Builders of 300 mm wafer tools need a pneumatic slit gate valve that shuts the opening between the transfer chamber and a process chamber. A robot passes wafers through it around the clock. Particles and leaks spoil wafers, so the gate must not rub on its way, and it must stay put if air fails. The valve is an insert: it bolts under a chamber pocket whose front wall, pierced by the slit, is the seat. The tool equalises pressure to within 30 mbar before opening.

It is a premium product; reliability comes before price. The maker is a vacuum equipment firm with machining, sheet-metal, welding and clean assembly shops. It buys castings, forgings, mouldings, extrusions, heat treatment, plating, seals and pneumatics.

| Item | Target or limit |
|---|---|
| Volume | 500 a year |
| Slit | 50 × 336 mm, centre 67 mm above mounting face |
| Pocket | 370 × 58 mm, corners R10 |
| Chamber fixings | four M8 on 414 × 76 mm; two 6 mm dowels, 9 mm proud, 414 mm apart, 12 mm behind centre |
| Room below mounting face | 490 × 130 mm, 410 mm high |
| Open | gate 3 mm or more below slit |
| Travelling | seal 0.5 mm or more off the wall, all play taken up |
| Shut | tight with one atmosphere from either side |
| Air | 0.5 to 0.65 MPa, two 6 mm tubes from a bistable 5/2 valve |
| Air or power lost | gate stays open or shut, as it was |
| Vacuum side | 1e-7 mbar, oxygen plasma at the slit |
| Temperature | gate 120 °C, air side 60 °C |
| Life | 1 million cycles before major service |
| Mass | 26 kg at most |
| Signals | open and shut contacts, 24 V, 4-pin M12 |

The designer's answer:

**What the gate has to do**

The seat is a vertical wall and the gate arrives from below, so it must rise clear of the wall and then press forward. The seal runs on a 346 × 60 mm path, 5 mm outside the slit all round. About 790 mm of cord at an estimated 3.8 N/mm needs 3 kN. One atmosphere on 346 × 60 mm adds 2.1 kN; I take 2.2, so the worst thrust on the gate is 5.2 kN.

**Lift, then press: choosing the motion**

| Choice | Option | Verdict |
|---|---|---|
| Motion | Straight lift only | Drags the seal over the seat |
| | Separate pressing cylinders | 4.0 kN at 0.5 MPa needs two 71 mm bores and sequencing; nothing mechanical holds the seal if air fails |
| | One stroke: lift to a stop, then cams rock the gate | Chosen |
| Lifting | One cylinder underneath | Stroke 84 + piston 29 + cap 28 mm below the yoke makes 482 mm; limit 410 |
| | Two cylinders beside the stem | Chosen: 365 mm |
| Stem passage | Sliding seal | Carries air-side surface into vacuum on every stroke, and must follow a rocking stem |
| | Welded bellows | Chosen |

Two pistons in 50 mm bores pull a yoke up. Four springs on the yoke push up a carrier, which bears the stem and gate. After 66 mm the carrier's upper rollers meet the round ends of two guide rails. The yoke travels 18 mm further, and two cams push the carrier's tail back 3.5 mm. The gate rocks forward about the upper rollers.

The springs must keep the carrier on the cams' roof during the lift. Wire of 2 mm, 22 mm mean diameter and 12 coils gives 1.28 N/mm; compressed 33 mm, four give 168 N. Gate, stem, carrier and bellows need an estimated 79 N.

**Getting the squeeze right**

The gate's middle is 156 mm above the pivot and the cam rollers are 118 mm below it. Locked, the cams hold 3.25 mm of throw, or 4.3 mm at the gate. The pivot yields 0.2 mm into the rail's flared end, which costs 0.46 mm and leaves 3.8 mm. Of this, 2.15 closes the gap, about 0.15 is play and 0.4 is elastic give. That leaves 1.1 mm of squeeze on the 5.33 mm cord, or 21%. The seal stands 1.83 mm proud, so the metal faces stay 0.7 mm apart. A shim behind the gate, 0.3 to 0.8 mm, takes up tolerances. The gate leans back 1.2° on its stem, so it lands parallel.

**Holding shut without air**

The seal pushes the cam rollers with 3 kN × 156/118 = 4.0 kN. The stroke ends 9° past the cams' crest, where this thrust pulls the yoke up with 4.0 kN × tan 9° = 630 N. Springs (260 N) and the drive's weight (25 N) pull down with 285 N, so the gate stays locked.

The same 630 N pulls the carrier down, more than springs and vacuum can hold, and the seal would be dragged. So the last 2 mm of each rail track flares by 0.2 mm a side. The pivot's 7.0 kN on that 1:10 slope wedges the carrier up with 700 N.

A back-up roller on each cylinder takes the cam's thrust, 2 kN a side from the seal alone, so none of it bends the rods.

**Enough pull at low pressure**

Closing air works on the rod side: 2 × 1,649 mm² × 0.5 MPa = 1.65 kN. The cam's ramp is 16.2°. Even with the full seal load on it, 4.0 kN × tan 16.2° + 285 N = 1.44 kN. The seal reaches full load only on the crest, where the slope fades.

**Stem and bellows**

The stem is 50 mm thick for stiffness. A blind bore from its foot, 32 mm wide and 155 mm deep, stays on the air side and saves 1.0 kg. Over 186 mm the stem bends 0.13 mm under 3 kN; solid, it would bend 0.11. At the raised position its pivot lies within the bellows' length, so rocking shifts the bellows' lower end only about 1 mm. The bellows shortens from its free 110 mm to 44 mm, 60% of its length, and is never stretched.

**Materials and processes at 500 a year**

Plate and bar need no tooling and carry no casting pores into the vacuum.

| Pieces | Material | Process and what it asks |
|---|---|---|
| Gate, bonnet frame, base plate | 6061-T6 | Milled, seal lines polished, anodised; in gate and frame, entry holes for the dovetail cutter |
| Cylinders, bottom plate | 6061-T6 | Milled, pocketed for weight and gun drilled; straight ducts, plugged cross holes; bores honed and hard anodised |
| Pistons, rod caps, transfer tubes | 6061-T6 | Turned |
| Carrier, yoke | 7075-T6 | Milled |
| Side plates; covers | 6061-T6; 5052-H32 | Laser cut; side plates then milled and tapped |
| Connector box | 6061-T6 | Milled |
| Stem, bellows flange | 316L | Turned, the stem also bored; electropolished before welding; thin weld lips |
| Gate shim; nut strips | 316L; 304 | Laser cut |
| Bellows | AM350 foil, listed as 17-4PH | Stamped rings, edges welded |
| Guide rails | 440C | Milled, hardened, ground; tracks wire-cut |
| Cam fingers | 16MnCr5 | Milled, case-hardened, ground; flanks wire-cut |
| Piston rods | C45 | Turned, ground, hard chromed |
| Springs | Spring steel | Coiled |
| Side pads; bumpers; air tubes | Acetal; polyurethane; PA12 | Turned; die cut; cut to length |

**Air, signals and bought parts**

The bottom plate is also the manifold: two galleries feed both cylinders through four transfer tubes. A bought double pilot check valve traps the air in both lines if supply fails. In service that air could drive the yoke onto a hand when one line is undone, so the valve has a manual release for each line, a button on its outer face, and both lines must be emptied before the covers come off. Over vacuum the open gate can then rise, so the robot must be clear first. Each line has a speed controller. Two reed switches, set from outside, read a magnet in the yoke. Set 2 mm before the end, the shut contact makes after the crest has been passed. Eight stud rollers, the FFKM gate seal, FKM rings, rod bushes, fittings and the M12 socket are also bought.

**Order of assembly**

1. Weld the bellows to stem and flange, then screw the unit under the base plate.
2. Build the cylinders with rails and back-up rollers, and hang them from the plate.
3. Fit carrier, cams, springs and yoke.
4. Fit gate and shim while the frame is off and the gate's rear screws are in reach.
5. Add side plates, transfer tubes, manifold and air lines.
6. Fit frame, check valve and covers.

**Check against the brief**

| Target | Verdict |
|---|---|
| Slit and chamber fixings | Met: seal path encloses the slit; frame matches pocket, bolts and dowels |
| Room | Met by the valve: 445 × 116 × 365 mm. Missed by its cable: the M12 socket faces back and leaves 11 mm for the plug, too little; it must be turned to face down |
| Open gate | Met: 4.5 mm below slit |
| Seal off the wall | Met: 1.5 mm nominal; play and flare take about 0.7 |
| One atmosphere either way | To be tested. Stem 113 MPa at its milled head, 95 at its bored root, against a yield of about 140 for 316L at 120 °C; pivot rollers 6.0 kN each against 11 kN static |
| Air pressure | Met for pull at 0.5 MPa; fittings rated 1 MPa |
| Power lost | Met: the bistable valve stays as it was, and keeps the air on |
| Air lost, shut | Locked by 630 against 285 N while the seal is fresh. With one atmosphere pressing the gate onto its seat, the 630 N falls to an estimated 360 N; to be tested. Rubber relaxes in the heat, and below 285/630 = 45% of its thrust, or well before that with this atmosphere on the gate, the lock lets go: the thrust left at the end of the seal's life must be found before release, and if it is too low, the springs made weaker or the lock steeper |
| Air lost, open | Missed once the trapped air has leaked off: no mechanical latch. How long the air holds is to be tested |
| Vacuum and plasma | To be tested by helium leak test and exposure |
| Temperature | Open: hangs on the mounting face's heat, see below; to be tested |
| Life | To be tested, bellows first |
| Mass | Met: 25.7 kg, before the detent |
| Signals | Met: two contacts on a 4-pin M12 |
| Volume | Not shown: the processes suit 500 a year, but shop hours and cost must be worked out |

A stiff stem, gate and carrier keep the squeeze steady, but they are heavy: with a solid stem and no pockets the valve would weigh 27.8 kg, 1.8 over. The stem's bore saves 1.0 kg, pockets in the cylinder bodies 0.6 and one under the bottom plate 0.5, which leaves 25.7 kg. The bored stem gives 0.02 mm more, and the squeeze stays at 21%. Open, vacuum lifts the stem with 336 N against 104 N of weight, so the check valve must keep 0.06 MPa trapped. As trapped air leaks in time, the yoke needs a spring detent at the bottom of its stroke that holds well over 336 − 104 = 232 N and yields to the closing pull of 1.65 kN. Its spring, slope and place must be worked out within the 0.3 kg that is left; its wear and the jerk on release must be tested. The model that follows still lacks the detent, and it can't be released without it. There is no thermal break, so the chamber must hold the mounting face near 60 °C. The brief doesn't promise this, so the buyer must be asked; if the chamber can't, the frame needs a thermal break. Nothing damps the carrier at the end of its lift; the speed controllers must be set for a soft arrival.

design.py (build123d, millimetres) builds the pieces and their assembly, and ends with product, the parts list, where each made piece names the folder of its shop programs. Its other words: bodies: what moves as one, the first standing still; joins: how the copies of a body hold; joints: a tree, each at 0 in the pose drawn; after: joints that move first; stops: copies that meet at the end of a range; followers: pushed along until they touch; springs: their two ends; order: each copy with the way it comes from, and how far; show: about six seconds of the product at work; stands: false if it is held, hung or bolted down; mounted: what a wall, door or bench holds; along: threaded on before the wire is fixed; part_of: the larger machine; yearly: how many are made in a year; spec: the ratings, loads, sizes and flows of such a product; harnesses: wires and cables with their ends, holds and runs, cut to length. Part 1 of 2:

FILE: design.py
"""Pneumatic slit valve insert, drawn open. Two cylinders lift the gate; cams then rock it onto the chamber's seat."""
from math import acos, asin, atan2, cos, degrees, pi, radians, sin, tan

from build123d import *


# Holes
PITCH = {3: 0.5, 4: 0.7, 5: 0.8, 6: 1, 8: 1.25, 10: 1.5, 12: 1.25}
TAP_DEPTH = {3: 7, 5: 10, 6: 16, 8: 16, 10: 19, 12: 21}
CLEARANCE = {3: 3.4, 5: 5.5, 6: 6.6, 8: 9, 10: 11}
COUNTERBORE = {3: 6.5, 6: 11, 8: 14, 10: 17.5}
COUNTERSINK, HEAD_SUNK = 13.6, 0.5
DOWEL_D, DOWEL_PRESS, DOWEL_SLIP, DOWEL_L, DOWEL_IN, DOWEL_HOLE = 6, 5.97, 6.02, 20, 11, 12
LEAD_IN, LEAD_ANGLE = 0.5, 30  # where an O-ring enters a bore

# Housing
BOX_W, BOX_H, SIDE_T, BOTTOM_T = 290, 302, 6, 16
FLANGE_L, FLANGE_R, BASE_T, FRAME_T = 445, 5, 23, 40
BOX_D, FLANGE_D, COVER_T = 104, 116, 2  # depths
INNER_X, INNER_Y = BOX_W / 2 - SIDE_T, BOX_D / 2 - COVER_T
FRAME_Z, SIDE_X = BOX_H + BASE_T, INNER_X + SIDE_T / 2
EDGE_SCREWS, BOTTOM_GRIP = [(0, -30), (0, 30)], 10
BOTTOM_SCREWS = [(x, y) for x in (-SIDE_X, SIDE_X) for _, y in EDGE_SCREWS]
HEAD_POCKET, HEAD_POCKETS = (SIDE_T + COUNTERBORE[3], COUNTERBORE[3]), [(x, y) for x in (-BOX_W / 2, BOX_W / 2) for _, y in EDGE_SCREWS]
NOTCH_W, NOTCH_H = 75, 6
FLOOR_POCKET, FLOOR_POCKET_DEPTH = (264, 76, 6), 10  # under the bottom plate, for weight
COVER_W, COVER_H = 277, BOX_H + NOTCH_H - 0.5
COVER_SLOT, COVER_Y = (281, 3), INNER_Y + COVER_T / 2  # takes the cover's top edge
COVER_SCREWS = [(x, 7.5) for x in (-126, -53, 53, 126)]
OPENING = (370, 58, 10)  # the gate's well in the frame: length, width, corner radius
BONNET_PATH = (380, 68, 15)  # of the rings above and below the frame
BONNET_SCREWS = [(x, y) for x in (-160, -52, 52, 160) for y in (-43, 43)]
BONNET_DOWELS, DOWEL_SLOT = [(-207, 12), (207, 12)], 9  # off centre, to fit one way round only; the frame has a hole and a slot
CHAMBER_BOLTS = [(x, y) for x in (-207, 207) for y in (-38, 38)]  # M8
WASHER_T = 1.6

# Motion
LIFT, CLAMP = 66, 18
STROKE = LIFT + CLAMP
PIVOT_Z, TAIL = 210, 118
CAM_THROW, CREST_R, LOCK, OVERRUN = 3.5, 20, 9, 6  # the stroke ends 9 degrees past the cams' crest, where the seal's thrust locks it against the springs
FLARE, FLARE_L = 0.2, 2  # of the rails' ends, on both flanks so that one shape serves left and right
TILT, LEAN = degrees(asin(CAM_THROW / TAIL)), 1.2  # the turn at the crest, and about what flare, lock, play and spring leave of it at the sealed gate

# Gate, for slit 300 (50 x 336)
GATE, GATE_Z = (358, 72, 15), 366
GATE_T, GATE_END_T, GATE_MIDDLE, GATE_RECESS, GATE_FACE = 42, 24, 220, 12, 25
SEAL_PATH, SEAL_CORD = (346, 60, 12), 5.33
GATE_GROOVE, BONNET_GROOVE, BONNET_CORD = (9.3, 3.5), (7.3, 3), 4  # a dovetail's width at the floor, and its depth
DOVETAIL_ANGLE, DOVETAIL_LIP, ENTRY_PLAY = 55, 0.3, 0.2
GATE_SCREWS, GATE_GRIP, GATE_WASHER_T = [(0, -16), (0, 16)], 11, 2
SHIM, SHIM_T = (48, 56, 2), 0.5  # picked from 0.3 to 0.8 on a dummy seat, for 1.1 of squeeze
GATE_SEAT = GATE_T - GATE_RECESS
GATE_ON_STEM = Rot(90 - LEAN, 0, 0) * Pos(0, 0, GATE_FACE)  # leans back, to land parallel to the seat

# Stem and bellows
STEM_D, STEM_TOP, STEM_ROOT_R, FOOT_D, FOOT_T, FOOT_TAP = 50, 28, 2, 72, 24, 14.5
FOOT_CHANNEL = (30, 0.5)  # leaves two lands under the screws
STEM_BORE = (32, 155)  # blind, from the foot, on the air side: saves 1 kg
STEM_SCREWS, STEM_DOWELS = [(x, y) for x in (-9, 9) for y in (-25, 25)], [(-24, 0), (24, 0)]  # the dowels square the gate to its seat
BELLOWS_OD, BELLOWS_ID, BELLOWS_L = 76, 54, 110
BELLOWS_FREE, BELLOWS_FOLDS, BELLOWS_PLY = 110, 76, 0.1
NECK_D, NECK_T, NECK_H = 98, 8, 12
LIP_T, LIP_RELIEF = 0.5, 2  # the thin edges that the bellows is welded to
NECK_RELIEF = (FOOT_D, LIP_T - NECK_H, LIP_RELIEF)
NECK_SCREWS = [(p.position.X, p.position.Y) for p in PolarLocations(43, 6)]
NECK_RING, NECK_GROOVE = (62, 3), (4, 2.3)
BELLOWS_Z = BOX_H - NECK_H - BELLOWS_L
STEM_Z = BELLOWS_Z - FOOT_T

# Carrier, rails, cams, springs and yoke
CARRIER_W, CARRIER_D, CARRIER_END, FORK_W, FORK_R, FOOT_SEAT_D = 126, 80, 12, 80, 10, FOOT_D + 1
BRIDGE_TOP, BRIDGE_BOTTOM, FOOT_SEAT = -42, -102, STEM_Z - PIVOT_Z  # from the pivot
ROLLER_D, ROLLER_W, ROLLER_GAP, RACE_D, STUD_D, STUD_L, STUD_SHANK, STUD_PITCH = 26, 12, 0.6, 16, 10, 23, 11, 1
PAD_D, PAD_GRIP, PAD_IN, PAD_OUT = 8, 0.1, 5, 0.8
RETURN_Y = ROLLER_D + 0.5
ROLLERS, PADS = [(0, 0), (0, -TAIL), (RETURN_Y, -TAIL)], [(-17.5, -TAIL), (-21, 0), (21, 0)]  # rollers: pivot, follower, return
BACKUP_Y, BACKUP_Z, BACKUP_TAP = -35, PIVOT_Z + LIFT - TAIL, STUD_L + 1.5  # a roller on each cylinder takes the cam's thrust off the rod
TRACK_W, TRACK_X = ROLLER_D + 0.06, CARRIER_W / 2 + 1
RAIL_W, RAIL_H, RAIL_T, ROOT_R = 82, 100, 13, 0.5
RAIL_STOP = PIVOT_Z + LIFT - BOX_H
RAIL_SCREWS = [(y, z) for y in (-31.5, 31.5) for z in (-10, -88)]  # from the base plate
RAIL_DOWELS = [(-31.5, RAIL_STOP), (31.5, RAIL_STOP)]
SIDE_SCREWS = [(y, BOX_H + z) for y, z in RAIL_SCREWS]
YOKE, YOKE_T, YOKE_Z = (260, 56, 6), 25, 49
CAM_W, CAM_Y, CAM_TOP, CAM_T, CAM_LUG, CAM_GAP, CAM_SCREW_Y, CAM_TAP = 82, 7, 22, 12, 6, YOKE[1] + 0.1, 19, 11.5
CAM_FOOT, CAM_X = YOKE_Z - PIVOT_Z + TAIL, TRACK_X + CAM_T / 2
CAM_SCREWS = [(x, y) for x in (-CAM_X, CAM_X) for y in (-CAM_SCREW_Y, CAM_SCREW_Y)]
SPRING_D, SPRING_WIRE, SPRING_COILS, SPRING_FREE, SPRING_SEAT_D, SPRING_SEAT = 24, 2, 12, 100, 25, 4
SPRINGS = [(x, y) for x in (-27, 27) for y in (-13, 13)]
SPRING_Z = YOKE_Z - SPRING_SEAT
SPRING_L = PIVOT_Z + BRIDGE_BOTTOM + SPRING_SEAT - SPRING_Z

# Cylinders (a groove is its diameter, lower edge and width)
CYL_W, CYL_D, CYL_L, BORE, CAP_BORE = 62, 2 * INNER_Y, 167, 50, 52
CYL_X, CYL_Z = INNER_X - CYL_W / 2, BOX_H - CYL_L
RODS = [(-CYL_X, 0), (CYL_X, 0)]
CYL_POCKETS = [(-1, 0, 90, 50, 84), (1, -16.5, 72, 17, 120), (1, 16.5, 72, 17, 120)]  # for weight, clear of ducts and dowels: side, middle, width and height
CYL_POCKET_DEPTH, CYL_POCKET_R = 13, 5
CYL_SCREWS, CYL_DOWELS = [(x, y) for x in (-22, 22) for y in (-43, 43)], [(-23, -20), (23, 20)]
HEAD_SCREWS, HEAD_DOWELS = ([(at + x, y) for at in (-CYL_X, CYL_X) for x, y in some] for some in (CYL_SCREWS, CYL_DOWELS))
CIRCLIP_BORE, CIRCLIP_GROOVE, CIRCLIP_T = 53, (56, 4.5, 2.15), 2  # DIN 472, 53 x 2
CAP_D, CAP_L, CAP_Z, CAP_HOLE = 51.92, 28, CIRCLIP_GROOVE[1] + CIRCLIP_T, 20.4
CAP_GROOVE, ROD_GROOVE, BUSH_D, BUSH_L = (48.8, 22, 3), (24.2, 22.5, 3.15), 23, 20
CAP_STEP, PORT_RELIEF_D, PORT_RELIEF = CAP_Z + CAP_L + 0.1, 51, 5.5
BORE_STEPS = [(CAP_BORE, CIRCLIP_GROOVE[1] + CIRCLIP_GROOVE[2]), (BORE, CAP_STEP + PORT_RELIEF)]  # no ring is squeezed before it has passed groove and port
PISTON_D, PISTON_L, HUB_D, HUB_H, PISTON_SEAT = 49.6, 29, 26, 2, 3
PIN_HOLES, PIN_HOLE = [(-9.5, 0), (9.5, 0)], (4, 5)  # for a pin spanner
BAND_GROOVE, PISTON_GROOVE = (46, 6, 8), (44.8, 18, 3.5)
BUMPER_D, BUMPER_BORE, BUMPER_T = 38, HUB_D + 1, 3
PISTON_Z = CAP_Z + CAP_L + BUMPER_T - HUB_H
BORE_DEPTH = PISTON_Z + PISTON_L - HUB_H + BUMPER_T + STROKE
HONE_RELIEF = (PORT_RELIEF_D, BORE_DEPTH - PORT_RELIEF, PORT_RELIEF)
ROD_D, ROD_PLAY, ROD_SEAT, ROD_END, ROD_RELIEF = 20, 0.06, 5, 16, (10.2, 3)
ROD_L = CYL_Z + PISTON_Z + PISTON_SEAT - YOKE_Z + ROD_SEAT
ROD_FLATS, ROD_FLAT_Z, ROD_FLAT_W = 17, 9, 8

# Air
AIR_Y, GALLERY_Z, DUCT_D = 40, 21, 4.2  # closing air in front, opening air behind
PLUG_SEAT, PLUG_TAP = (9, 4), 6
GALLERIES, GALLERY_L = [(-AIR_Y, GALLERY_Z), (AIR_Y, GALLERY_Z)], INNER_X + CYL_X + 6
PORTS = [(-1, CAP_Z + CAP_L + 3), (1, BORE_DEPTH - 2.5)]  # side and height in a cylinder
RISERS = [(x, y) for x in (-CYL_X, CYL_X) for y in (-AIR_Y, AIR_Y)]
SOCKET_D, SOCKET_H, DROP_D, RISER_D, RISER_BORE, RISER_END = 10, 6, 5, 12, 5, (9.92, 7)
RIB_X, RIB_H, TROUGH_W = INNER_X - 0.5, 32, 65  # ribs round the galleries, the yoke's trough between them
RISER_Z = RIB_H - SOCKET_H
RISER_L = CYL_Z + SOCKET_H - RISER_Z - 0.6
RISER_GROOVES = [(7.6, 1.5, 2), (7.6, RISER_L - 3.5, 2)]
TUBE_D, TUBE_BORE, AIR_X = 6, 4, 156
ELBOW_H, ELBOW_REACH, INLET_H, INLET_REACH, FITTING_L, UNION_REACH = AIR_X - RIB_X, 17, 29, 21, 17, 19
ELBOW_BODY, BARREL_D, INSERT, ORIFICE, SWIVEL_D, GASKET_T, ELBOW_NOTCH = 12, 10.5, 13, 3, 7, 0.5, 12
LINES = [(AIR_X, -AIR_Y), (AIR_X, AIR_Y)]
VALVE_W, VALVE_H, VALVE_SEAM, VALVE_Z, SPACER_L = 24, 69, 44, 170, 6
VALVE_D, VALVE_BACK, INLET_PITCH, OUTLET_Z, VALVE_GRIP, VALVE_TAP = 42, 30, 18, 190, 19, 5.5
INLETS = [(AIR_X, -AIR_Y), (AIR_X, INLET_PITCH - AIR_Y)]
VALVE_SCREWS = [(-7, 10), (25, 36)]
VALVE_RELEASES, RELEASE_D, RELEASE_H = [(0, 24), (INLET_PITCH, 24)], 6, 2  # buttons that let the trapped air go, one for each line
VALVE_HOLES = [(y - AIR_Y, VALVE_Z + z) for y, z in VALVE_SCREWS]
THROTTLE_Z, THROTTLE_REACH, NEEDLE_X = 83, 24, 10
LOWER_TUBE_Z, UPPER_TUBE_Z = GALLERY_Z + ELBOW_REACH - INSERT, THROTTLE_Z + THROTTLE_REACH - INSERT
SHORT_TUBE_L = THROTTLE_Z - THROTTLE_REACH + INSERT - LOWER_TUBE_Z
CLOSE_TUBE_L = VALVE_Z - FITTING_L + INSERT - UPPER_TUBE_Z
OPEN_TUBE_L = OUTLET_Z - UNION_REACH + INSERT - UPPER_TUBE_Z
CROSS_TUBE_L = 2 * AIR_Y - VALVE_BACK - FITTING_L - UNION_REACH + 2 * INSERT

# Signals
CASE_W, CASE_H, CASE_R, CASE_Z = 30, 56, 6, 93
CASE_D, CASE_Y, CASE_POCKET, CASE_WALL, CONNECTOR_D, CONNECTOR_PITCH = 66, 17, (54, 42, 5.5), 3, 16, 1.5
CASE_END = (CASE_D - CASE_POCKET[0]) / 2
CASE_SCREWS, WIRE_Y, WIRE_Z = [(0, -24.5), (0, 24.5)], 6, 85
WIRE_HOLE, GROMMET_T, GROMMET_SEAT = 20, 3, 28
CLIP_ZS, CLIP_EAR, CLIP_BORE, CLIP_BAND = (53.5, 104.5), 9.5, 3, 1.2  # keep the leads off the yoke
CLIP_SCREWS = [(WIRE_Y - CLIP_EAR, z) for z in CLIP_ZS]
CASE_HOLES = [(CASE_Y + y, CASE_Z + z) for y, z in CASE_SCREWS]
CONNECTOR_X, CONNECTOR_TAIL, CONTACTS = (CASE_WALL - CASE_W) / 2, 19, [(2, 2), (-2, 2), (-2, -2), (2, -2)]
REED_L, REED_T, REED_EAR, REED_HOLES = 23, 6, 3, [(-7, 7), (7, 7)]
MAGNET, MAGNET_AT = (5, 3), (-8, -19)  # in the yoke's end
MAGNET_SEAT = (MAGNET[0] + 0.1, MAGNET[1])
REED_Y, REED_BEYOND = MAGNET_AT[0] - 8, 8  # the pole nears one end of a reed, which closes 2 mm before the stop
REED_ZS = [YOKE_Z + MAGNET_AT[1] + z for z in (-REED_BEYOND, STROKE + REED_BEYOND)]
REED_SCREWS = [(REED_Y + y, at + z) for at in REED_ZS for y, z in REED_HOLES]
REED_TRAVEL, REED_SUNK, NUT_STRIP = 5, 2.5, (22, 6.5, 3)  # the switches are set from outside, in sunk slots

UP, DOWN = (Align.CENTER, Align.CENTER, Align.MIN), (Align.CENTER, Align.CENTER, Align.MAX)
FLIP = Rot(180, 0, 0)


def on(plane, level, points, side=1):
    """Places on a face parallel to plane, with z out of the metal: along the plane's normal, or against it."""
    return [plane.offset(level).location * Pos(u, v) * Rot(90 - 90 * side, 0, 0) for u, v in points]


def sink(places, d, depth):
    with Locations(*places):
        Cylinder(d / 2, depth, align=DOWN, mode=Mode.SUBTRACT)


def tap(places, size, depth=0):
    depth = depth or TAP_DEPTH[size]
    sink(places, size, depth)
    sink(places, size - PITCH[size], depth + 3 * PITCH[size])


def ream(places, d, depth):
    sink(places, d, depth)
    sink(places, round(d - 0.2, 1), depth + 1)


def counterbore(places, size, through, depth=0):
    sink(places, CLEARANCE[size], through)
    sink(places, COUNTERBORE[size], depth or size + HEAD_SUNK)


def lead_in(places, d):
    with Locations(*places):
        Cone(d / 2, d / 2 + LEAD_IN, LEAD_IN / tan(radians(LEAD_ANGLE)), align=DOWN, mode=Mode.SUBTRACT)


def ring(outer, inner, height):
    with BuildPart(mode=Mode.PRIVATE) as part:
        Cylinder(outer / 2, height, align=UP)
        Hole(inner / 2)
    return part.part


def turn_grooves(*grooves):
    for d, z, width in grooves:
        add(Pos(0, 0, z) * ring(2 * d, d, width), mode=Mode.SUBTRACT)


def along(path, section):
    """A section swept round a rounded rectangle."""
    with BuildPart(mode=Mode.PRIVATE) as part:
        with BuildSketch(mode=Mode.PRIVATE) as track:
            RectangleRounded(*path)
        with BuildSketch(Plane.YZ):
            add(Pos(path[1] / 2, 0) * section)
        sweep(path=track.wire())
    return part.part


def seal_groove(path, width, depth):
    """A dovetail with rounded lips under z = 0; its entry hole lets the cutter in and vents it."""
    with BuildSketch(mode=Mode.PRIVATE) as section:
        Trapezoid(width, depth, DOVETAIL_ANGLE, align=(Align.CENTER, Align.MAX))
        Rectangle(width, 1, align=(Align.CENTER, Align.MIN))
        fillet(section.vertices().sort_by_distance((0, 0))[:2], DOVETAIL_LIP)
    with BuildPart(mode=Mode.PRIVATE) as groove:
        add(along(path, section.sketch))
        with Locations((0, -path[1] / 2)):
            Cylinder((width + ENTRY_PLAY) / 2, 2 * depth)
    return groove.part


def cam_window(width):
    """Follower and return roller each have a flank, which leads over a crest into the lock; the roof holds the carrier against the springs."""
    with BuildSketch(mode=Mode.PRIVATE) as window:
        for y in (0, RETURN_Y):
            centre = Vector(CAM_THROW - CREST_R, CREST_R * sin(radians(LOCK)) - CLAMP + y * CAM_THROW / TAIL)
            ramp = degrees(atan2(-centre.Y, -centre.X) - acos(CREST_R / centre.length))
            with BuildLine(mode=Mode.PRIVATE) as path:
                crest = CenterArc(centre + (y, 0), CREST_R, -LOCK - OVERRUN, LOCK + OVERRUN + ramp)
                Line(crest @ 1, (y, 0))
            SlotArc(path.wire(), width)
        with Locations((RETURN_Y / 2, -CLAMP / 2)):
            Rectangle(RETURN_Y, CLAMP + width)
        SlotCenterPoint((0, 1), (0, 0), width)  # only the return roller meets the roof
    return window.sketch


def backup_track(width):
    with BuildSketch(mode=Mode.PRIVATE) as track:
        SlotCenterPoint((BACKUP_Y, 2), (BACKUP_Y, -CLAMP - 2), width)
    return track.sketch


def cam_outline(track):
    """The straight front edge runs on the back-up roller."""
    with BuildSketch(mode=Mode.PRIVATE) as outline:
        with Locations((CAM_Y, CAM_TOP)):
            Rectangle(CAM_W, CAM_TOP - CAM_FOOT + CAM_LUG, align=(Align.CENTER, Align.MAX))
        add(backup_track(track), mode=Mode.SUBTRACT)
        corners = outline.vertices().group_by(Axis.Y)
        fillet(corners[0] + corners[-1], 2)
    return outline.sketch


def rail_slot(width):
    """The roller's track in a rail, open below. Its end is the gate's pivot, and flares: the seal's thrust wedges the roller up against it."""
    with BuildSketch(mode=Mode.PRIVATE) as slot:
        Polygon((0, RAIL_STOP - FLARE_L), (FLARE, RAIL_STOP), (-FLARE, RAIL_STOP), align=None)
        offset(amount=width / 2)
        SlotCenterPoint((0, -RAIL_H * 0.75), (0, RAIL_STOP - FLARE_L), width)
    return slot.sketch


# Vacuum side
def make_gate():
    with BuildPart() as gate:
        with BuildSketch():
            RectangleRounded(*GATE)
        extrude(amount=-GATE_END_T)
        Box(GATE_MIDDLE, GATE[1], GATE_T, align=DOWN)
        with Locations((0, 0, -GATE_SEAT)):
            Box(STEM_D, GATE[1], GATE_RECESS, align=DOWN, mode=Mode.SUBTRACT)
        add(seal_groove(SEAL_PATH, *GATE_GROOVE), mode=Mode.SUBTRACT)
        tap(on(Plane.XY, -GATE_SEAT, GATE_SCREWS, -1), 8)
    return gate.part


def make_gate_shim():
    with BuildPart() as shim:
        with BuildSketch():
            RectangleRounded(*SHIM)
            with Locations(*GATE_SCREWS):
                Circle(CLEARANCE[8] / 2, mode=Mode.SUBTRACT)
        extrude(amount=SHIM_T)
    return shim.part


def make_bonnet_frame():
    with BuildPart() as frame:
        with BuildSketch():
            RectangleRounded(FLANGE_L, FLANGE_D, FLANGE_R)
            RectangleRounded(*OPENING, mode=Mode.SUBTRACT)
        extrude(amount=FRAME_T)
        with Locations(Rot(0, 180, 0), (0, 0, FRAME_T)):
            add(seal_groove(BONNET_PATH, *BONNET_GROOVE), mode=Mode.SUBTRACT)
        tap(on(Plane.XY, 0, BONNET_SCREWS, -1), 6)
        for hole, slot in (on(Plane.XY, 0, BONNET_DOWELS, -1), on(Plane.XY, FRAME_T, BONNET_DOWELS)):
            ream([hole], DOWEL_SLIP, DOWEL_HOLE)
            with BuildSketch(slot):
                SlotOverall(DOWEL_SLOT, DOWEL_SLIP)
            extrude(amount=-DOWEL_HOLE, mode=Mode.SUBTRACT)
        sink(on(Plane.XY, FRAME_T, CHAMBER_BOLTS), CLEARANCE[8], FRAME_T)
    return frame.part


def make_base_plate():
    with BuildPart() as plate:
        with BuildSketch():
            RectangleRounded(FLANGE_L, FLANGE_D, FLANGE_R)
            Circle(BELLOWS_ID / 2, mode=Mode.SUBTRACT)
        extrude(amount=BASE_T)
        with BuildSketch():
            with Locations((0, -COVER_Y), (0, COVER_Y)):
                SlotOverall(*COVER_SLOT)
            with Locations((0, -COVER_Y)):
                Rectangle(NOTCH_W, FLANGE_D, align=(Align.CENTER, Align.MAX))
        extrude(amount=NOTCH_H, mode=Mode.SUBTRACT)
        add(ring(NECK_RING[0] + 2 * NECK_GROOVE[0], NECK_RING[0], NECK_GROOVE[1]), mode=Mode.SUBTRACT)
        tap(on(Plane.XY, 0, NECK_SCREWS, -1), 5)
        counterbore(on(Plane.XY, BASE_T, HEAD_SCREWS), 6, BASE_T)
        ream(on(Plane.XY, 0, HEAD_DOWELS, -1), DOWEL_SLIP, DOWEL_HOLE)
        sink(on(Plane.XY, BASE_T, BONNET_SCREWS), CLEARANCE[6], BASE_T)
        sink(on(Plane.XY, BASE_T, CHAMBER_BOLTS), CLEARANCE[8], BASE_T)
        ream(on(Plane.XY, BASE_T, BONNET_DOWELS), DOWEL_PRESS, DOWEL_HOLE)
    return plate.part


def make_stem():
    """The origin is level with the gate's middle. The bellows is welded to a lip on the foot, away from the bent shaft."""
    foot = STEM_Z - GATE_Z
    with BuildPart() as stem:
        with Locations((0, 0, foot + FOOT_T)):
            Cylinder(STEM_D / 2, STEM_TOP - foot - FOOT_T, align=UP)
            Cylinder(BELLOWS_OD / 2, LIP_T, align=DOWN)
            Cylinder(FOOT_D / 2, FOOT_T, align=DOWN)
        fillet(stem.edges().filter_by(GeomType.CIRCLE).group_by(SortBy.RADIUS)[0].sort_by(Axis.Z)[0], STEM_ROOT_R)
        with Locations((0, 0, foot)):
            Box(BELLOWS_OD, *FOOT_CHANNEL, align=UP, mode=Mode.SUBTRACT)
        with Locations(GATE_ON_STEM):
            Box(GATE[0], GATE[1], 2 * (GATE_SEAT + SHIM_T), mode=Mode.SUBTRACT)
        back = [GATE_ON_STEM * place for place in on(Plane.XY, -GATE_SEAT - 2 * GATE_GRIP, GATE_SCREWS, -1)]
        counterbore(back, 8, 2 * GATE_GRIP, GATE_GRIP)
        tap(on(Plane.XY, foot, STEM_SCREWS, -1), 10, FOOT_TAP)
        ream(on(Plane.XY, foot, STEM_DOWELS, -1), DOWEL_SLIP, DOWEL_HOLE)
        sink(on(Plane.XY, foot, [(0, 0)], -1), *STEM_BORE)
    return stem.part


def make_bellows():
    return ring(BELLOWS_OD, BELLOWS_ID, BELLOWS_L)


def make_bellows_flange():
    with BuildPart() as flange:
        Cylinder(NECK_D / 2, NECK_T, align=DOWN)
        Cylinder(BELLOWS_OD / 2, NECK_H, align=DOWN)
        Hole(BELLOWS_ID / 2)
        turn_grooves(NECK_RELIEF)
        sink(NECK_SCREWS, CLEARANCE[5], NECK_T)
    return flange.part


# Lift and clamp
def make_carrier():
    """An H: its arms carry the pivot rollers beside the bellows, its legs the cam rollers."""
    with BuildPart() as carrier:
        with BuildSketch(Plane.XZ):
            with Locations((0, -TAIL / 2)):
                Rectangle(CARRIER_W, TAIL + 2 * CARRIER_END)
            with Locations((0, BRIDGE_TOP + TAIL / 2), (0, BRIDGE_BOTTOM - TAIL / 2)):
                RectangleRounded(FORK_W, TAIL, FORK_R, mode=Mode.SUBTRACT)
        extrude(amount=CARRIER_D / 2, both=True)
        sink([(0, 0, 0)], FOOT_SEAT_D, -FOOT_SEAT)
        ream(on(Plane.XY, FOOT_SEAT, STEM_DOWELS), DOWEL_PRESS, DOWEL_HOLE)
        sink(on(Plane.XY, BRIDGE_TOP, STEM_SCREWS), CLEARANCE[10], TAIL)
        sink(on(Plane.XY, BRIDGE_BOTTOM + SPRING_SEAT, SPRINGS), SPRING_SEAT_D, TAIL)
        for side in (-1, 1):
            sink(on(Plane.YZ, side * CARRIER_W / 2, ROLLERS, side), STUD_D, (CARRIER_W - FORK_W) / 2)
            sink(on(Plane.YZ, side * CARRIER_W / 2, PADS, side), PAD_D, PAD_IN)
    return carrier.part


def make_side_pad():
    with BuildPart() as pad:
        with Locations((0, 0, -PAD_IN)):
            Cylinder((PAD_D + PAD_GRIP) / 2, PAD_IN + PAD_OUT, align=UP)
        chamfer(pad.edges().sort_by(Axis.Z)[0], 0.5)
    return pad.part


def make_guide_rail():
    with BuildPart() as rail:
        with BuildSketch():
            Rectangle(RAIL_W, RAIL_H, align=(Align.CENTER, Align.MAX))
            add(rail_slot(TRACK_W), mode=Mode.SUBTRACT)
        extrude(amount=RAIL_T)
        counterbore(on(Plane.XY, RAIL_T, RAIL_SCREWS), 6, RAIL_T)
        fillet(rail.edges().filter_by(GeomType.CIRCLE).group_by(Axis.Z)[1].group_by(SortBy.RADIUS)[-1], ROOT_R)
        sink(on(Plane.XY, RAIL_T, RAIL_DOWELS), DOWEL_SLIP, RAIL_T)
    return rail.part


def make_cam_finger():
    """A wedge between follower and back-up roller; two lugs straddle the yoke."""
    with BuildPart() as cam:
        with BuildSketch():
            add(cam_outline(TRACK_W))
            add(cam_window(TRACK_W), mode=Mode.SUBTRACT)
            with Locations((0, CAM_FOOT)):
                RectangleRounded(CAM_GAP, 2 * CAM_LUG, ROOT_R, align=(Align.CENTER, Align.MAX), mode=Mode.SUBTRACT)
        extrude(amount=CAM_T / 2, both=True)
        tap(on(Plane.XZ, -CAM_FOOT, [(-CAM_SCREW_Y, 0), (CAM_SCREW_Y, 0)]), 6, CAM_TAP)
    return cam.part


def make_spring():
    return ring(SPRING_D, SPRING_D - 2 * SPRING_WIRE, SPRING_L)


def make_yoke():
    with BuildPart() as yoke:
        with BuildSketch():
            RectangleRounded(*YOKE)
        extrude(amount=-YOKE_T)
        chamfer(yoke.edges().filter_by(Plane.XY), 0.3)
        sink(SPRINGS, SPRING_SEAT_D, SPRING_SEAT)
        sink(RODS, ROD_D, ROD_SEAT)
        counterbore(on(Plane.XY, -YOKE_T, RODS, -1), 10, YOKE_T)
        sink(CAM_SCREWS, CLEARANCE[6], YOKE_T)
        sink(on(Plane.YZ, -YOKE[0] / 2, [MAGNET_AT], -1), *MAGNET_SEAT)
    return yoke.part


# Cylinders and air lines
def make_cylinder():
    """Both flanks have the holes for rail and roller, so one shape serves left and right; the outer ones hold the side plate."""
    with BuildPart() as body:
        Box(CYL_W, CYL_D, CYL_L, align=UP)
        for d, depth in ((BORE, BORE_DEPTH), (PORT_RELIEF_D, CAP_STEP + PORT_RELIEF), (CAP_BORE, CAP_STEP), (CIRCLIP_BORE, CAP_Z)):
            sink([FLIP], d, depth)
        for d, z, width in (CIRCLIP_GROOVE, HONE_RELIEF):
            sink([Pos(0, 0, z) * FLIP], d, width)
        for d, z in BORE_STEPS:
            lead_in([Pos(0, 0, z) * FLIP], d)
        tap(on(Plane.XY, CYL_L, CYL_SCREWS), 6)
        ream(on(Plane.XY, CYL_L, CYL_DOWELS), DOWEL_PRESS, DOWEL_HOLE)
        for side, height in PORTS:
            foot, cross = on(Plane.XY, 0, [(0, side * AIR_Y)], -1), on(Plane.XZ, -side * CYL_D / 2, [(0, height)], -side)
            sink(foot, SOCKET_D, SOCKET_H)
            lead_in(foot, SOCKET_D)
            sink(foot, DUCT_D, height + DUCT_D)
            sink(cross, DUCT_D, CYL_D / 2)
            sink(cross, *PLUG_SEAT)
            tap(cross, 5, PLUG_SEAT[1] + PLUG_TAP)
            flank = Plane.YZ.shift_origin((0, 0, CYL_L))
            tap(on(flank, side * CYL_W / 2, RAIL_SCREWS, side), 6)
            ream(on(flank, side * CYL_W / 2, RAIL_DOWELS, side), DOWEL_PRESS, DOWEL_HOLE)
            stud = on(Plane.YZ, side * CYL_W / 2, [(BACKUP_Y, BACKUP_Z - CYL_Z)], side)
            sink(stud, STUD_D, BACKUP_TAP)
            sink(stud, STUD_D - STUD_PITCH, BACKUP_TAP + 3 * STUD_PITCH)
        for side, x, z, width, height in CYL_POCKETS:
            with BuildSketch(*on(Plane.XZ, -side * CYL_D / 2, [(x, z)], -side)):
                RectangleRounded(width, height, CYL_POCKET_R)
            extrude(amount=-CYL_POCKET_DEPTH, mode=Mode.SUBTRACT)
    return body.part


def make_piston():
    with BuildPart() as piston:
        with Locations((0, 0, HUB_H)):
            Cylinder(PISTON_D / 2, PISTON_L - 2 * HUB_H, align=UP)
        chamfer(piston.edges().filter_by(GeomType.CIRCLE), 0.5)
        Cylinder(HUB_D / 2, PISTON_L, align=UP)
        turn_grooves(BAND_GROOVE, PISTON_GROOVE)
        tap([FLIP], 12)
        sink([FLIP], ROD_D, PISTON_SEAT)
        sink(on(Plane.XY, PISTON_L, PIN_HOLES), *PIN_HOLE)
    return piston.part


def make_piston_rod():
    with BuildPart() as rod:
        Cylinder((ROD_D - ROD_PLAY) / 2, ROD_L, align=UP)
        Cylinder(12 / 2, ROD_L + ROD_END, align=UP)  # M12 x 1.25
        ends = rod.edges().filter_by(GeomType.CIRCLE).sort_by(Axis.Z)
        chamfer([ends[0], ends[-1]], 1)
        turn_grooves((ROD_RELIEF[0], ROD_L, ROD_RELIEF[1]))
        with Locations(*[(0, side * (ROD_FLATS + ROD_D) / 2, ROD_FLAT_Z) for side in (-1, 1)]):
            Box(ROD_D, ROD_D, ROD_FLAT_W, mode=Mode.SUBTRACT)
        tap([FLIP], 10)
    return rod.part


def make_rod_cap():
    with BuildPart() as cap:
        Cylinder(CAP_D / 2, CAP_L, align=UP)
        chamfer(cap.edges().filter_by(GeomType.CIRCLE), 0.3)
        Hole(CAP_HOLE / 2)
        sink([FLIP], BUSH_D, BUSH_L)
        sink([Pos(0, 0, ROD_GROOVE[1]) * FLIP], ROD_GROOVE[0], ROD_GROOVE[2])
        turn_grooves(CAP_GROOVE)
    return cap.part


def make_bumper():
    return ring(BUMPER_D, BUMPER_BORE, BUMPER_T)


def make_transfer_tube():
    with BuildPart() as tube:
        Cylinder(RISER_END[0] / 2, RISER_L, align=UP)
        chamfer(tube.edges().filter_by(GeomType.CIRCLE), 0.4)
        with Locations((0, 0, RISER_L / 2)):
            Cylinder(RISER_D / 2, RISER_L - 2 * RISER_END[1])
        Hole(RISER_BORE / 2)
        turn_grooves(*RISER_GROOVES)
    return tube.part


def make_short_tube():
    return ring(TUBE_D, TUBE_BORE, SHORT_TUBE_L)


def make_closing_tube():
    return ring(TUBE_D, TUBE_BORE, CLOSE_TUBE_L)


def make_opening_tube():
    return ring(TUBE_D, TUBE_BORE, OPEN_TUBE_L)


def make_cross_tube():
    return ring(TUBE_D, TUBE_BORE, CROSS_TUBE_L)


# Enclosure
def make_bottom_plate():
    """Also the manifold: each gallery feeds both cylinders."""
    with BuildPart() as plate:
        Box(BOX_W, BOX_D, BOTTOM_T, align=UP)
        with Locations((0, -COVER_Y), (0, COVER_Y)):
            Box(2 * INNER_X, COVER_T, BOTTOM_T, align=UP, mode=Mode.SUBTRACT)
        with BuildSketch():
            Rectangle(2 * RIB_X, 2 * INNER_Y)
            Rectangle(2 * RIB_X, TROUGH_W, mode=Mode.SUBTRACT)
        extrude(amount=RIB_H)
        inlets = on(Plane.YZ, RIB_X, GALLERIES)
        sink(inlets, DUCT_D, GALLERY_L)
        tap(inlets, 5)
        sink(on(Plane.XY, RIB_H, RISERS), SOCKET_D, SOCKET_H)
        lead_in(on(Plane.XY, RIB_H, RISERS), SOCKET_D)
        sink(on(Plane.XY, RIB_H, RISERS), DROP_D, RIB_H - GALLERY_Z)
        with BuildSketch():  # open pockets for the screws' heads
            with Locations(*HEAD_POCKETS):
                SlotOverall(*HEAD_POCKET)
        extrude(amount=BOTTOM_T - BOTTOM_GRIP, mode=Mode.SUBTRACT)
        with BuildSketch():
            RectangleRounded(*FLOOR_POCKET)
        extrude(amount=FLOOR_POCKET_DEPTH, mode=Mode.SUBTRACT)
        sink(on(Plane.XY, 0, BOTTOM_SCREWS, -1), CLEARANCE[3], BOTTOM_T)
        for side in (-1, 1):
            tap(on(Plane.XZ, side * INNER_Y, COVER_SCREWS, side), 3)
    return plate.part


def side_plate(side):
    with BuildPart(mode=Mode.PRIVATE) as plate:
        with Locations((0, 0, BOX_H)):
            Box(SIDE_T, BOX_D, BOX_H - BOTTOM_T, align=DOWN)
        with Locations(*on(Plane.YZ, side * SIDE_T / 2, SIDE_SCREWS, side)):
            CounterSinkHole(CLEARANCE[6] / 2, COUNTERSINK / 2, counter_sink_angle=90)
        tap(on(Plane.XY, BOTTOM_T, EDGE_SCREWS, -1), 3)
    return plate.part


def make_left_plate():
    with BuildPart() as plate:
        add(side_plate(-1))
        for width, depth in ((CLEARANCE[3], SIDE_T), (COUNTERBORE[3], REED_SUNK)):
            with BuildSketch(Plane.YZ.offset(-SIDE_T / 2)):
                with Locations(*REED_SCREWS):
                    SlotCenterToCenter(REED_TRAVEL, width, rotation=90)
            extrude(amount=depth, mode=Mode.SUBTRACT)
        sink(on(Plane.YZ, SIDE_T / 2, CLIP_SCREWS), 4, SIDE_T)
        sink(on(Plane.YZ, SIDE_T / 2, CASE_HOLES), CLEARANCE[3], SIDE_T)
        sink(on(Plane.YZ, SIDE_T / 2, [(WIRE_Y, WIRE_Z)]), WIRE_HOLE, SIDE_T)
        sink(on(Plane.YZ, SIDE_T / 2, [(WIRE_Y, WIRE_Z)]), GROMMET_SEAT, SIDE_T - GROMMET_T)
    return plate.part


def make_nut_strip():
    """The origin is the switch's."""
    with BuildPart() as strip:
        with BuildSketch():
            with Locations((0, REED_HOLES[0][1])):
                RectangleRounded(*NUT_STRIP[:2], 1)
            with Locations(*REED_HOLES):
                Circle(3 / 2, mode=Mode.SUBTRACT)  # M3
        extrude(amount=NUT_STRIP[2])
    return strip.part


def make_right_plate():
    with BuildPart() as plate:
        add(side_plate(1))
        sink(on(Plane.YZ, SIDE_T / 2, VALVE_HOLES), 3, SIDE_T)
        with BuildSketch(Plane.YZ):  # notches for the elbows
            with Locations(*[(y, BOTTOM_T) for y, _ in GALLERIES]):
                SlotCenterToCenter(2 * (GALLERY_Z - BOTTOM_T), ELBOW_NOTCH, rotation=90)
        extrude(amount=SIDE_T, both=True, mode=Mode.SUBTRACT)
    return plate.part


def make_cover():
    with BuildPart() as cover:
        with BuildSketch():
            RectangleRounded(COVER_W, COVER_H, 1, align=(Align.CENTER, Align.MIN))
            with Locations(*COVER_SCREWS):
                Circle(CLEARANCE[3] / 2, mode=Mode.SUBTRACT)
        extrude(amount=COVER_T)
    return cover.part


def make_connector_box():
    with BuildPart() as box:
        Box(CASE_W, CASE_D, CASE_H, align=(Align.MAX, Align.CENTER, Align.CENTER))
        fillet(box.edges().filter_by(Axis.Y).group_by(Axis.X)[0], CASE_R)
        with BuildSketch(Plane.YZ):
            RectangleRounded(*CASE_POCKET)
        extrude(amount=CASE_WALL - CASE_W, mode=Mode.SUBTRACT)
        tap(on(Plane.YZ, 0, CASE_SCREWS), 3)
        sink(on(Plane.XZ, -CASE_D / 2, [(CONNECTOR_X, 0)], -1), CONNECTOR_D, CASE_END)
    return box.part


# Bought parts
HEADS = {3: (5.5, 2.5), 5: (8.5, 4), 6: (10, 5), 8: (13, 6), 10: (16, 8)}  # ISO 4762: diameter and key


def hexagon(flats, z, height):
    with BuildPart(mode=Mode.PRIVATE) as part:
        with BuildSketch(Plane.XY.offset(z)):
            RegularPolygon(flats / 2, 6, major_radius=False)
        extrude(amount=height)
    return part.part


def make_cap_screw(size, length, vent=0):
    head, key = HEADS[size]
    with BuildPart() as screw:
        Cylinder(head / 2, size, align=UP)
        chamfer(screw.edges().sort_by(Axis.Z)[-1], size / 10)
        Cylinder(size / 2, length, align=DOWN)
        add(hexagon(key, size / 2, size), mode=Mode.SUBTRACT)
        if vent:
            Hole(vent / 2)
    return screw.part


def make_side_screw():
    with BuildPart() as screw:
        Cone(3, 6.7, 3.7, align=DOWN)
        Cylinder(3, 16, align=DOWN)
        add(hexagon(4, 0, -2.6), mode=Mode.SUBTRACT)
    return screw.part


def make_pan_screw(size=3, head=5.6, height=2.4, length=8):
    with BuildPart() as screw:
        Cylinder(head / 2, height, align=UP)
        fillet(screw.edges().sort_by(Axis.Z)[-1], 1.3)
        Cylinder(size / 2, length, align=DOWN)
        with Locations(Pos(0, 0, 1), Location((0, 0, 1), 90)):
            Box(3, 0.7, 2, align=UP, mode=Mode.SUBTRACT)
    return screw.part


def make_plug():
    with BuildPart() as plug:
        with Locations((0, 0, GASKET_T)):
            Cylinder(4, 3, align=UP)
            Cylinder(2.5, 4 + GASKET_T, align=DOWN)
        add(hexagon(2.5, 1, 3), mode=Mode.SUBTRACT)
    return plug.part


def make_o_ring(bore, cord):
    return Torus((bore + cord) / 2, cord / 2)


def make_seal(path, cord, groove):
    """An O-ring as it lies in its dovetail."""
    return Pos(0, 0, cord / 2 - groove[1]) * along(path, Circle(cord / 2))


def make_split_ring(outer, inner, height, gap):
    with BuildPart() as part:
        add(ring(outer, inner, height))
        Box(gap, outer, height, align=(Align.CENTER, Align.MIN, Align.MIN), mode=Mode.SUBTRACT)
    return part.part


def make_roller_stud():
    with BuildPart() as stud:
        Cylinder(RACE_D / 2, ROLLER_W + 2 * ROLLER_GAP, align=UP)
        Cylinder(STUD_D / 2, STUD_L, align=DOWN)
        add(hexagon(5, ROLLER_W - 4, 6), mode=Mode.SUBTRACT)
    return stud.part


def make_roller():
    return Pos(0, 0, ROLLER_GAP) * ring(ROLLER_D, RACE_D + 0.04, ROLLER_W)


def mouths(*ends):
    """Push-in ends from the origin outward, each a turn and a reach: barrel, release collar, passage and tube seat."""
    for turn, reach in ends:
        with Locations(turn):
            Cylinder(BARREL_D / 2, reach - 3, align=UP)
            Cylinder(TUBE_D / 2 + 1, reach, align=UP)
        with Locations(turn * Pos(0, 0, reach)):
            Cylinder(BARREL_D / 2, 1.5, align=DOWN)
    for turn, reach in ends:
        sink([turn * Pos(0, 0, reach)], ORIFICE, reach + 1)
        sink([turn * Pos(0, 0, reach)], TUBE_D - 0.06, INSERT)


def make_fitting():
    with BuildPart() as fitting:
        add(hexagon(12, 0, 9))
        mouths((Rot(), FITTING_L))
        split(bisect_by=Plane.XY.offset(GASKET_T))
        Cylinder(2.5, 8)
        Hole(ORIFICE / 2)
    return fitting.part


def make_elbow_stud(height):
    with BuildPart() as stud:
        add(hexagon(8, 0, height - ELBOW_BODY / 2 - 2.5))
        Cylinder(SWIVEL_D / 2, height - ELBOW_BODY / 2 + 3, align=UP)
        split(bisect_by=Plane.XY.offset(GASKET_T))
        Cylinder(2.5, 8)
        Hole(ORIFICE / 2)
    return stud.part


def make_elbow(reach, rounding):
    with BuildPart() as elbow:
        Box(ELBOW_BODY, ELBOW_BODY, ELBOW_BODY)
        fillet(elbow.edges(), rounding)
        mouths((Rot(0, 90, 0), reach))
        sink([Pos(0, 0, -ELBOW_BODY / 2) * FLIP], SWIVEL_D, 3)
        sink([(0, 0)], ORIFICE - 0.2, ELBOW_BODY)
    return elbow.part


def make_union_elbow():
    with BuildPart() as union:
        Box(ELBOW_BODY, ELBOW_BODY, ELBOW_BODY)
        fillet(union.edges(), 0.6)
        mouths((FLIP, UNION_REACH), (Rot(90, 0, 0), UNION_REACH))
    return union.part


def make_speed_controller():
    with BuildPart() as body:
        Cylinder(4.5, NEEDLE_X, align=UP, rotation=(0, 90, 0))
        with BuildSketch(Plane.XZ):  # mounting lugs
            with Locations((5, -7.5), (5, 7.5)):
                Circle(3.5)
        extrude(amount=3.5, both=True)
        mouths((Rot(), THROTTLE_REACH), (FLIP, THROTTLE_REACH))
        sink(on(Plane.YZ, NEEDLE_X, [(0, 0)]), 5, 6)
    return body.part


def make_needle():
    with BuildPart() as needle:
        with Locations((0, 0, 6)):
            Cylinder(4.5, 6, align=UP)
        chamfer(needle.edges().filter_by(GeomType.CIRCLE), 0.6)
        Cylinder(2.5, 12)
        add(hexagon(8, 0, 3))  # lock nut
    return needle.part


def make_check_valve():
    """Each line pilots the other's check, so loss of air traps both. Inlets on top; closing air leaves at the origin, opening air behind."""
    inner = BOX_W / 2 + SPACER_L - AIR_X
    with BuildPart() as valve:
        for z, height in ((0, VALVE_SEAM), (VALVE_SEAM, VALVE_H - VALVE_SEAM)):
            with BuildPart() as half:
                with Locations((inner, VALVE_BACK, z)):
                    Box(VALVE_W, VALVE_D, height, align=(Align.MIN, Align.MAX, Align.MIN))
                chamfer(half.edges(), 0.4)
        with Locations(*[(inner + x, VALVE_BACK - VALVE_D + 3.5, VALVE_H) for x in (4, VALVE_W - 5)]):
            add(make_pan_screw())
        with Locations(*on(Plane.YZ, inner + VALVE_W, VALVE_RELEASES)):
            Cylinder(RELEASE_D / 2, RELEASE_H, align=UP)
        inlets, outlet = on(Plane.XY, VALVE_H, [(0, 0), (0, INLET_PITCH)]), on(Plane.XZ, -VALVE_BACK, [(0, OUTLET_Z - VALVE_Z)], -1)
        sink([FLIP] + inlets + outlet, 5, VALVE_TAP)
        sink(inlets[:1], ORIFICE, VALVE_H)
        sink(inlets[1:], ORIFICE, VALVE_Z + VALVE_H - OUTLET_Z + ORIFICE)
        sink(outlet, ORIFICE - 0.2, VALVE_BACK - INLET_PITCH)
        counterbore(on(Plane.YZ, inner + VALVE_W, VALVE_SCREWS), 3, VALVE_W, VALVE_W - VALVE_GRIP)
    return valve.part


def make_reed_switch():
    with BuildPart() as switch:
        Box(REED_L, 7, REED_T, align=UP)
        Box(REED_L, 10.5, REED_EAR, align=(Align.CENTER, Align.MIN, Align.MIN))
        with BuildSketch():
            with Locations(*REED_HOLES):
                SlotOverall(4.4, 3.2, rotation=90)
        extrude(amount=REED_EAR, mode=Mode.SUBTRACT)
    return switch.part


def make_wire_clip():
    with BuildPart() as clip:
        with BuildSketch(Plane.XZ):
            Rectangle(CLIP_EAR + 5, 2 * CLIP_BAND, align=(Align.MAX, Align.MIN))
            with Locations((0, CLIP_BORE / 2 + CLIP_BAND)):
                Circle(CLIP_BORE / 2 + CLIP_BAND)
                Circle(CLIP_BORE / 2, mode=Mode.SUBTRACT)
        extrude(amount=5, both=True)
        with Locations((-CLIP_EAR, 0)):
            Hole(2.2)
    return clip.part


def make_grommet():
    with BuildPart() as grommet:
        with Locations((0, 0, -1), (0, 0, GROMMET_T + 1)):
            Cylinder(12.5, 2)
        fillet(grommet.edges(), 0.8)
        Cylinder(WIRE_HOLE / 2, GROMMET_T, align=UP)
        Hole(7.5)
    return grommet.part


def make_connector():
    """M12, A-coded, 4 pins, in an M16 x 1.5 shell."""
    with BuildPart() as socket:
        add(hexagon(19, 0, 4))
        Cylinder(CONNECTOR_D / 2, CONNECTOR_TAIL - 4, align=DOWN)
        add(Pos(0, 0, -5) * ring(12, 8.4, 9), mode=Mode.SUBTRACT)
        with Locations(*CONTACTS):
            Cylinder(0.7, CONNECTOR_TAIL, align=DOWN)
        sink(on(Plane.XY, 4, CONTACTS), 1, 9)
    return socket.part


if __name__ == "__main__":
    SIDES = (-1, 1)
    gate_at = Pos(0, 0, GATE_Z) * GATE_ON_STEM
    gate_bolts = [gate_at * at for at in on(Plane.XY, -GATE_SEAT, GATE_SCREWS, -1)]
    cylinders = [Pos(side * CYL_X, 0, CYL_Z) for side in SIDES]
    caps, pistons = ([at * Pos(0, 0, z) for at in cylinders] for z in (CAP_Z, PISTON_Z))
    rails = [Pos(side * (TRACK_X + RAIL_T), 0, BOX_H) * Rot(90, -90 * side, 0) for side in SIDES]
    studs, pads = ([Pos(0, 0, PIVOT_Z) * at for side in SIDES for at in on(Plane.YZ, side * CARRIER_W / 2, some, side)] for some in (ROLLERS, PADS))
    studs += [at for side in SIDES for at in on(Plane.YZ, side * (TRACK_X + RAIL_T), [(BACKUP_Y, BACKUP_Z)], -side)]
    dowels = on(Plane.XY, FRAME_Z, BONNET_DOWELS) + [at * Pos(*p) for at in rails for p in RAIL_DOWELS]
    dowels += on(Plane.XY, BOX_H, HEAD_DOWELS) + on(Plane.XY, STEM_Z, STEM_DOWELS)
    reeds = on(Plane.YZ, -INNER_X, [(REED_Y, z) for z in REED_ZS])
    plugs = [at * Pos(0, side * (CYL_D / 2 - PLUG_SEAT[1]), z) * Rot(-90 * side, 0, 0) for at in cylinders for side, z in PORTS]
    risers = on(Plane.XY, RISER_Z, RISERS)
    bolts = on(Plane.XY, BOX_H, BONNET_SCREWS, -1)
    ports = [at * Rot(0, 0, 90) for at in on(Plane.YZ, RIB_X, GALLERIES)]
    valve_at, inlets = Pos(*LINES[0], VALVE_Z), on(Plane.XY, VALVE_Z + VALVE_H, INLETS)
    outlet_at = Pos(AIR_X, VALVE_BACK - AIR_Y, OUTLET_Z) * Rot(-90, 0, 0)
    connector_at = Pos(CONNECTOR_X - BOX_W / 2, CASE_Y + CASE_D / 2, CASE_Z) * Rot(-90, 0, 0)

    def copies(piece, places, rise=0):
        return [at * Pos(0, 0, rise) * piece for at in places]

    def middle(groove):
        return groove[1] + groove[2] / 2

    assembly = Compound(children=[
        Pos(0, 0, BOX_H) * make_base_plate(),  # Base plate-1
        Pos(0, 0, FRAME_Z) * make_bonnet_frame(),  # Bonnet frame-1
        *copies(make_seal(BONNET_PATH, BONNET_CORD, BONNET_GROOVE), [Pos(0, 0, FRAME_Z) * FLIP, Pos(0, 0, FRAME_Z + FRAME_T)]),  # Bonnet ring
        *copies(Cylinder(DOWEL_D / 2, DOWEL_L, align=UP), dowels, -DOWEL_IN),  # Dowel
        *copies(ring(12, 6.4, WASHER_T), bolts),  # Washer
        *copies(make_split_ring(9.9, 6.1, WASHER_T, 0.6), bolts, WASHER_T),  # Spring washer
        *copies(make_cap_screw(6, 40), bolts, 2 * WASHER_T),  # Bonnet screw
        gate_at * make_gate(),  # Gate-1
        gate_at * make_seal(SEAL_PATH, SEAL_CORD, GATE_GROOVE),  # Gate seal-1
        gate_at * Pos(0, 0, -GATE_SEAT - SHIM_T) * make_gate_shim(),  # Gate shim-1
        *copies(make_split_ring(12.7, 8.1, GATE_WASHER_T, 0.8), gate_bolts, GATE_GRIP),  # Gate washer
        *copies(make_cap_screw(8, 25, 1.5), gate_bolts, GATE_GRIP + GATE_WASHER_T),  # Gate screw
        Pos(0, 0, GATE_Z) * make_stem(),  # Stem-1
        Pos(0, 0, BELLOWS_Z) * make_bellows(),  # Bellows-1
        Pos(0, 0, BOX_H) * make_bellows_flange(),  # Bellows flange-1
        Pos(0, 0, BOX_H + NECK_GROOVE[1] / 2) * make_o_ring(*NECK_RING),  # Flange ring-1
        *copies(make_cap_screw(5, 16), on(Plane.XY, BOX_H, NECK_SCREWS, -1), NECK_T),  # Flange screw
        Pos(0, 0, PIVOT_Z) * make_carrier(),  # Carrier-1
        *copies(make_cap_screw(10, 60), on(Plane.XY, PIVOT_Z + BRIDGE_BOTTOM, STEM_SCREWS, -1)),  # Stem screw
        *copies(make_roller_stud(), studs),  # Roller stud
        *copies(make_roller(), studs),  # Roller
        *copies(make_side_pad(), pads),  # Side pad
        *copies(make_guide_rail(), rails),  # Guide rail
        *copies(make_cap_screw(6, 16), [at * Pos(*p) for at in rails for p in RAIL_SCREWS], RAIL_T - 6 - HEAD_SUNK),  # Rail screw
        *copies(make_cam_finger(), [Pos(side * CAM_X, 0, PIVOT_Z - TAIL) * Plane.YZ.location for side in SIDES]),  # Cam finger
        *copies(make_cap_screw(6, 35), on(Plane.XY, YOKE_Z - YOKE_T, CAM_SCREWS, -1)),  # Cam screw
        *copies(make_spring(), on(Plane.XY, SPRING_Z, SPRINGS)),  # Spring
        Pos(0, 0, YOKE_Z) * make_yoke(),  # Yoke-1
        *copies(make_cap_screw(10, 25), on(Plane.XY, YOKE_Z - YOKE_T, RODS, -1), -10 - HEAD_SUNK),  # Rod screw
        *copies(Cylinder(MAGNET[0] / 2, MAGNET[1], align=UP), on(Plane.YZ, -YOKE[0] / 2, [(MAGNET_AT[0], YOKE_Z + MAGNET_AT[1])])),  # Magnet
        *copies(make_cylinder(), cylinders),  # Cylinder
        *copies(make_cap_screw(6, 30), on(Plane.XY, FRAME_Z, HEAD_SCREWS), -6 - HEAD_SUNK),  # Cylinder screw
        *copies(make_plug(), plugs),  # Plug
        *copies(make_piston(), pistons),  # Piston
        *copies(make_piston_rod(), pistons, PISTON_SEAT - ROD_L),  # Piston rod
        *copies(make_o_ring(44, 3), pistons, middle(PISTON_GROOVE)),  # Piston ring
        *copies(make_split_ring(BORE - 0.06, BAND_GROOVE[0], BAND_GROOVE[2] - 0.2, 2), pistons, BAND_GROOVE[1] + 0.1),  # Wear band
        *copies(make_bumper(), [at * Pos(0, 0, z) for at in pistons for z in (HUB_H - BUMPER_T, PISTON_L - HUB_H)]),  # Bumper
        *copies(make_rod_cap(), caps),  # Rod cap
        *copies(ring(BUSH_D, ROD_D, BUSH_L), caps),  # Rod bush
        *copies(make_o_ring(20, 2.5), caps, middle(ROD_GROOVE)),  # Rod ring
        *copies(make_o_ring(48, 2), caps, middle(CAP_GROOVE)),  # Cap ring
        *copies(make_split_ring(CIRCLIP_GROOVE[0], 46.4, CIRCLIP_T, 7.6), cylinders, CIRCLIP_GROOVE[1]),  # Circlip
        *copies(make_transfer_tube(), risers),  # Transfer tube
        *copies(make_o_ring(7.5, 1.5), [at * Pos(0, 0, middle(groove)) for at in risers for groove in RISER_GROOVES]),  # Tube ring
        make_bottom_plate(),  # Bottom plate-1
        *copies(make_cap_screw(3, 16), on(Plane.XY, BOTTOM_T, BOTTOM_SCREWS, -1), BOTTOM_GRIP),  # Bottom screw
        Pos(-SIDE_X, 0, 0) * make_left_plate(),  # Left plate-1
        Pos(SIDE_X, 0, 0) * make_right_plate(),  # Right plate-1
        *copies(make_side_screw(), [at for side in SIDES for at in on(Plane.YZ, side * BOX_W / 2, SIDE_SCREWS, side)], -0.1),  # Side screw
        *copies(make_cover(), [Rot(90, 0, 0), Rot(90, 180, 0)], INNER_Y),  # Cover
        *copies(make_pan_screw(), [at for side in (1, -1) for at in on(Plane.XZ, side * BOX_D / 2, COVER_SCREWS, side)]),  # Cover screw
        Pos(-BOX_W / 2, CASE_Y, CASE_Z) * make_connector_box(),  # Connector box-1
        *copies(make_cap_screw(3, 12), on(Plane.YZ, -INNER_X, CASE_HOLES)),  # Box screw
        connector_at * make_connector(),  # Connector-1
        *copies(make_reed_switch(), reeds),  # Reed switch
        *copies(make_nut_strip(), reeds, REED_EAR),  # Nut strip
        *copies(make_pan_screw(length=10), on(Plane.YZ, -BOX_W / 2, REED_SCREWS, -1), -REED_SUNK),  # Switch screw
        *copies(make_wire_clip(), on(Plane.YZ, -INNER_X, [(WIRE_Y, z) for z in CLIP_ZS])),  # Wire clip
        *copies(make_pan_screw(4, 8, 3.1), on(Plane.YZ, -INNER_X, CLIP_SCREWS), 2 * CLIP_BAND),  # Clip screw
